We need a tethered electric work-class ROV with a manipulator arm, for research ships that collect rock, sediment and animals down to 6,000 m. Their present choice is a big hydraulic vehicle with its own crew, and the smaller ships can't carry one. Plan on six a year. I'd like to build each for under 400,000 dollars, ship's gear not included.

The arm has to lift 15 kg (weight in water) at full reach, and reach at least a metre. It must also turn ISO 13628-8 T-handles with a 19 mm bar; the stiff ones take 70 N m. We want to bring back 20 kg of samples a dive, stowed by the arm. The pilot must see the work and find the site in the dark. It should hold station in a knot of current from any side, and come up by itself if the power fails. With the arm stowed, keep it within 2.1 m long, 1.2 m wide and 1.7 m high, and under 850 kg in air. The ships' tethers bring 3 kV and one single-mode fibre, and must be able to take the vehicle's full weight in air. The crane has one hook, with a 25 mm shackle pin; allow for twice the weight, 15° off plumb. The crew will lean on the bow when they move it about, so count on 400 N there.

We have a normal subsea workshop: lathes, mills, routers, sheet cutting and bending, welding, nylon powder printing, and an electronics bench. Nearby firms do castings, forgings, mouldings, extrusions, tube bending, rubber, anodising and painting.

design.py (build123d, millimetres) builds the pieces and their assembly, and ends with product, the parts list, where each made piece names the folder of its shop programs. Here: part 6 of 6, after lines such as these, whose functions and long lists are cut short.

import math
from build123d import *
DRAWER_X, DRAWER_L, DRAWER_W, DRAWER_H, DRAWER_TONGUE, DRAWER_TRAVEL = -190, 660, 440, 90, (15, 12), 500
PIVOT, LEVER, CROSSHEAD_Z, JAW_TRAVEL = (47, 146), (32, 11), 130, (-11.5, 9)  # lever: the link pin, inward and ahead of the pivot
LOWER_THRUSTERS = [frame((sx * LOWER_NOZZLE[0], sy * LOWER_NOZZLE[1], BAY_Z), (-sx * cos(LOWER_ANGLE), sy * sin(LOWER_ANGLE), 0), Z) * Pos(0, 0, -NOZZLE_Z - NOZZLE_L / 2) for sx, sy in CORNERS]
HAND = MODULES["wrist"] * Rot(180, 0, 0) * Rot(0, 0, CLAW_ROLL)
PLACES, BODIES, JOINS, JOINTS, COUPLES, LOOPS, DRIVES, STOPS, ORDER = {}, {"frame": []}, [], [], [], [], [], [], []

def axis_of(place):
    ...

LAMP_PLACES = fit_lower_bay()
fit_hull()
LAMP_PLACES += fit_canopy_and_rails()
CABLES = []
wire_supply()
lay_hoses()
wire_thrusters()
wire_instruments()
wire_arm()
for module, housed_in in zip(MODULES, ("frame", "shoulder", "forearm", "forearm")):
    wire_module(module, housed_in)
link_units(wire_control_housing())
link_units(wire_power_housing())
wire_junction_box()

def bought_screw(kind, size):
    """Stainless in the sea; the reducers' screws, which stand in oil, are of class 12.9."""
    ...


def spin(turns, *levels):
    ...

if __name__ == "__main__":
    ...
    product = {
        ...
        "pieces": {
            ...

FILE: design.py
            **{piece: bought_screw(*piece.rsplit(" ", 1)) for piece in PLACES if "crew M" in piece},
        },
        "bodies": BODIES,
        "joins": JOINS,
        "joints": JOINTS,
        "stops": STOPS,
        "loops": LOOPS,
        "couples": COUPLES,
        "drives": DRIVES,
        "tools": [{"on": "Palm-1", "at": tuple((HAND * Pos(0, 0, PIVOT[1] + 90)).position), "payload_kg": 15}],  # in water; at full reach the shoulder lifts it above its steady rating and holds it on its brake
        "balances": True,  # it swims; on deck it stands on its feet
        "cables": CABLES,
        "order": ORDER,
        "carries": [{"on": ["Sample drawer-1"], "newtons": 200}],
        "show": [
            {"move": {**spin(2, "upper", "lower"), "shoulder": 45, "elbow": -30, "camera tilt": -20}, "seconds": 1.2},
            {"move": {**spin(4, "upper", "lower"), "slew": 17, "shoulder": 70, "elbow": -66, "wrist": 90, "jaw": JAW_TRAVEL[1], "camera tilt": 20}, "seconds": 1.3},
            {"move": {**spin(5, "upper", "lower"), "jaw": JAW_TRAVEL[0], "drawer": DRAWER_TRAVEL / 2}, "seconds": 0.7},
            {"move": {**spin(6, "upper", "lower"), "slew": 0, "shoulder": 30, "elbow": -35, "wrist": 0, "drawer": DRAWER_TRAVEL}, "seconds": 0.9},
            {"move": {**spin(7, "upper", "lower"), "slew": -22, "shoulder": 14, "elbow": 5, "wrist": -70}, "seconds": 0.8},
            {"move": {**spin(8, "upper", "lower"), "jaw": JAW_TRAVEL[1]}, "seconds": 0.5},
            {"move": {**spin(10, "upper", "lower"), "slew": 0, "shoulder": 0, "elbow": 0, "wrist": 0, "jaw": 0, "camera tilt": 0, "drawer": 0}, "seconds": 1.1},
        ],
        "spec": {
            "grams": 748000,
            "loads": [{"on": "Tether socket-1", "newtons": 7400, "way": (1, 0, 0)}, {"on": "Thruster housing-1", "newtons": 300, "way": tuple(axis_of(LOWER_THRUSTERS[0]))}],
        },
    }
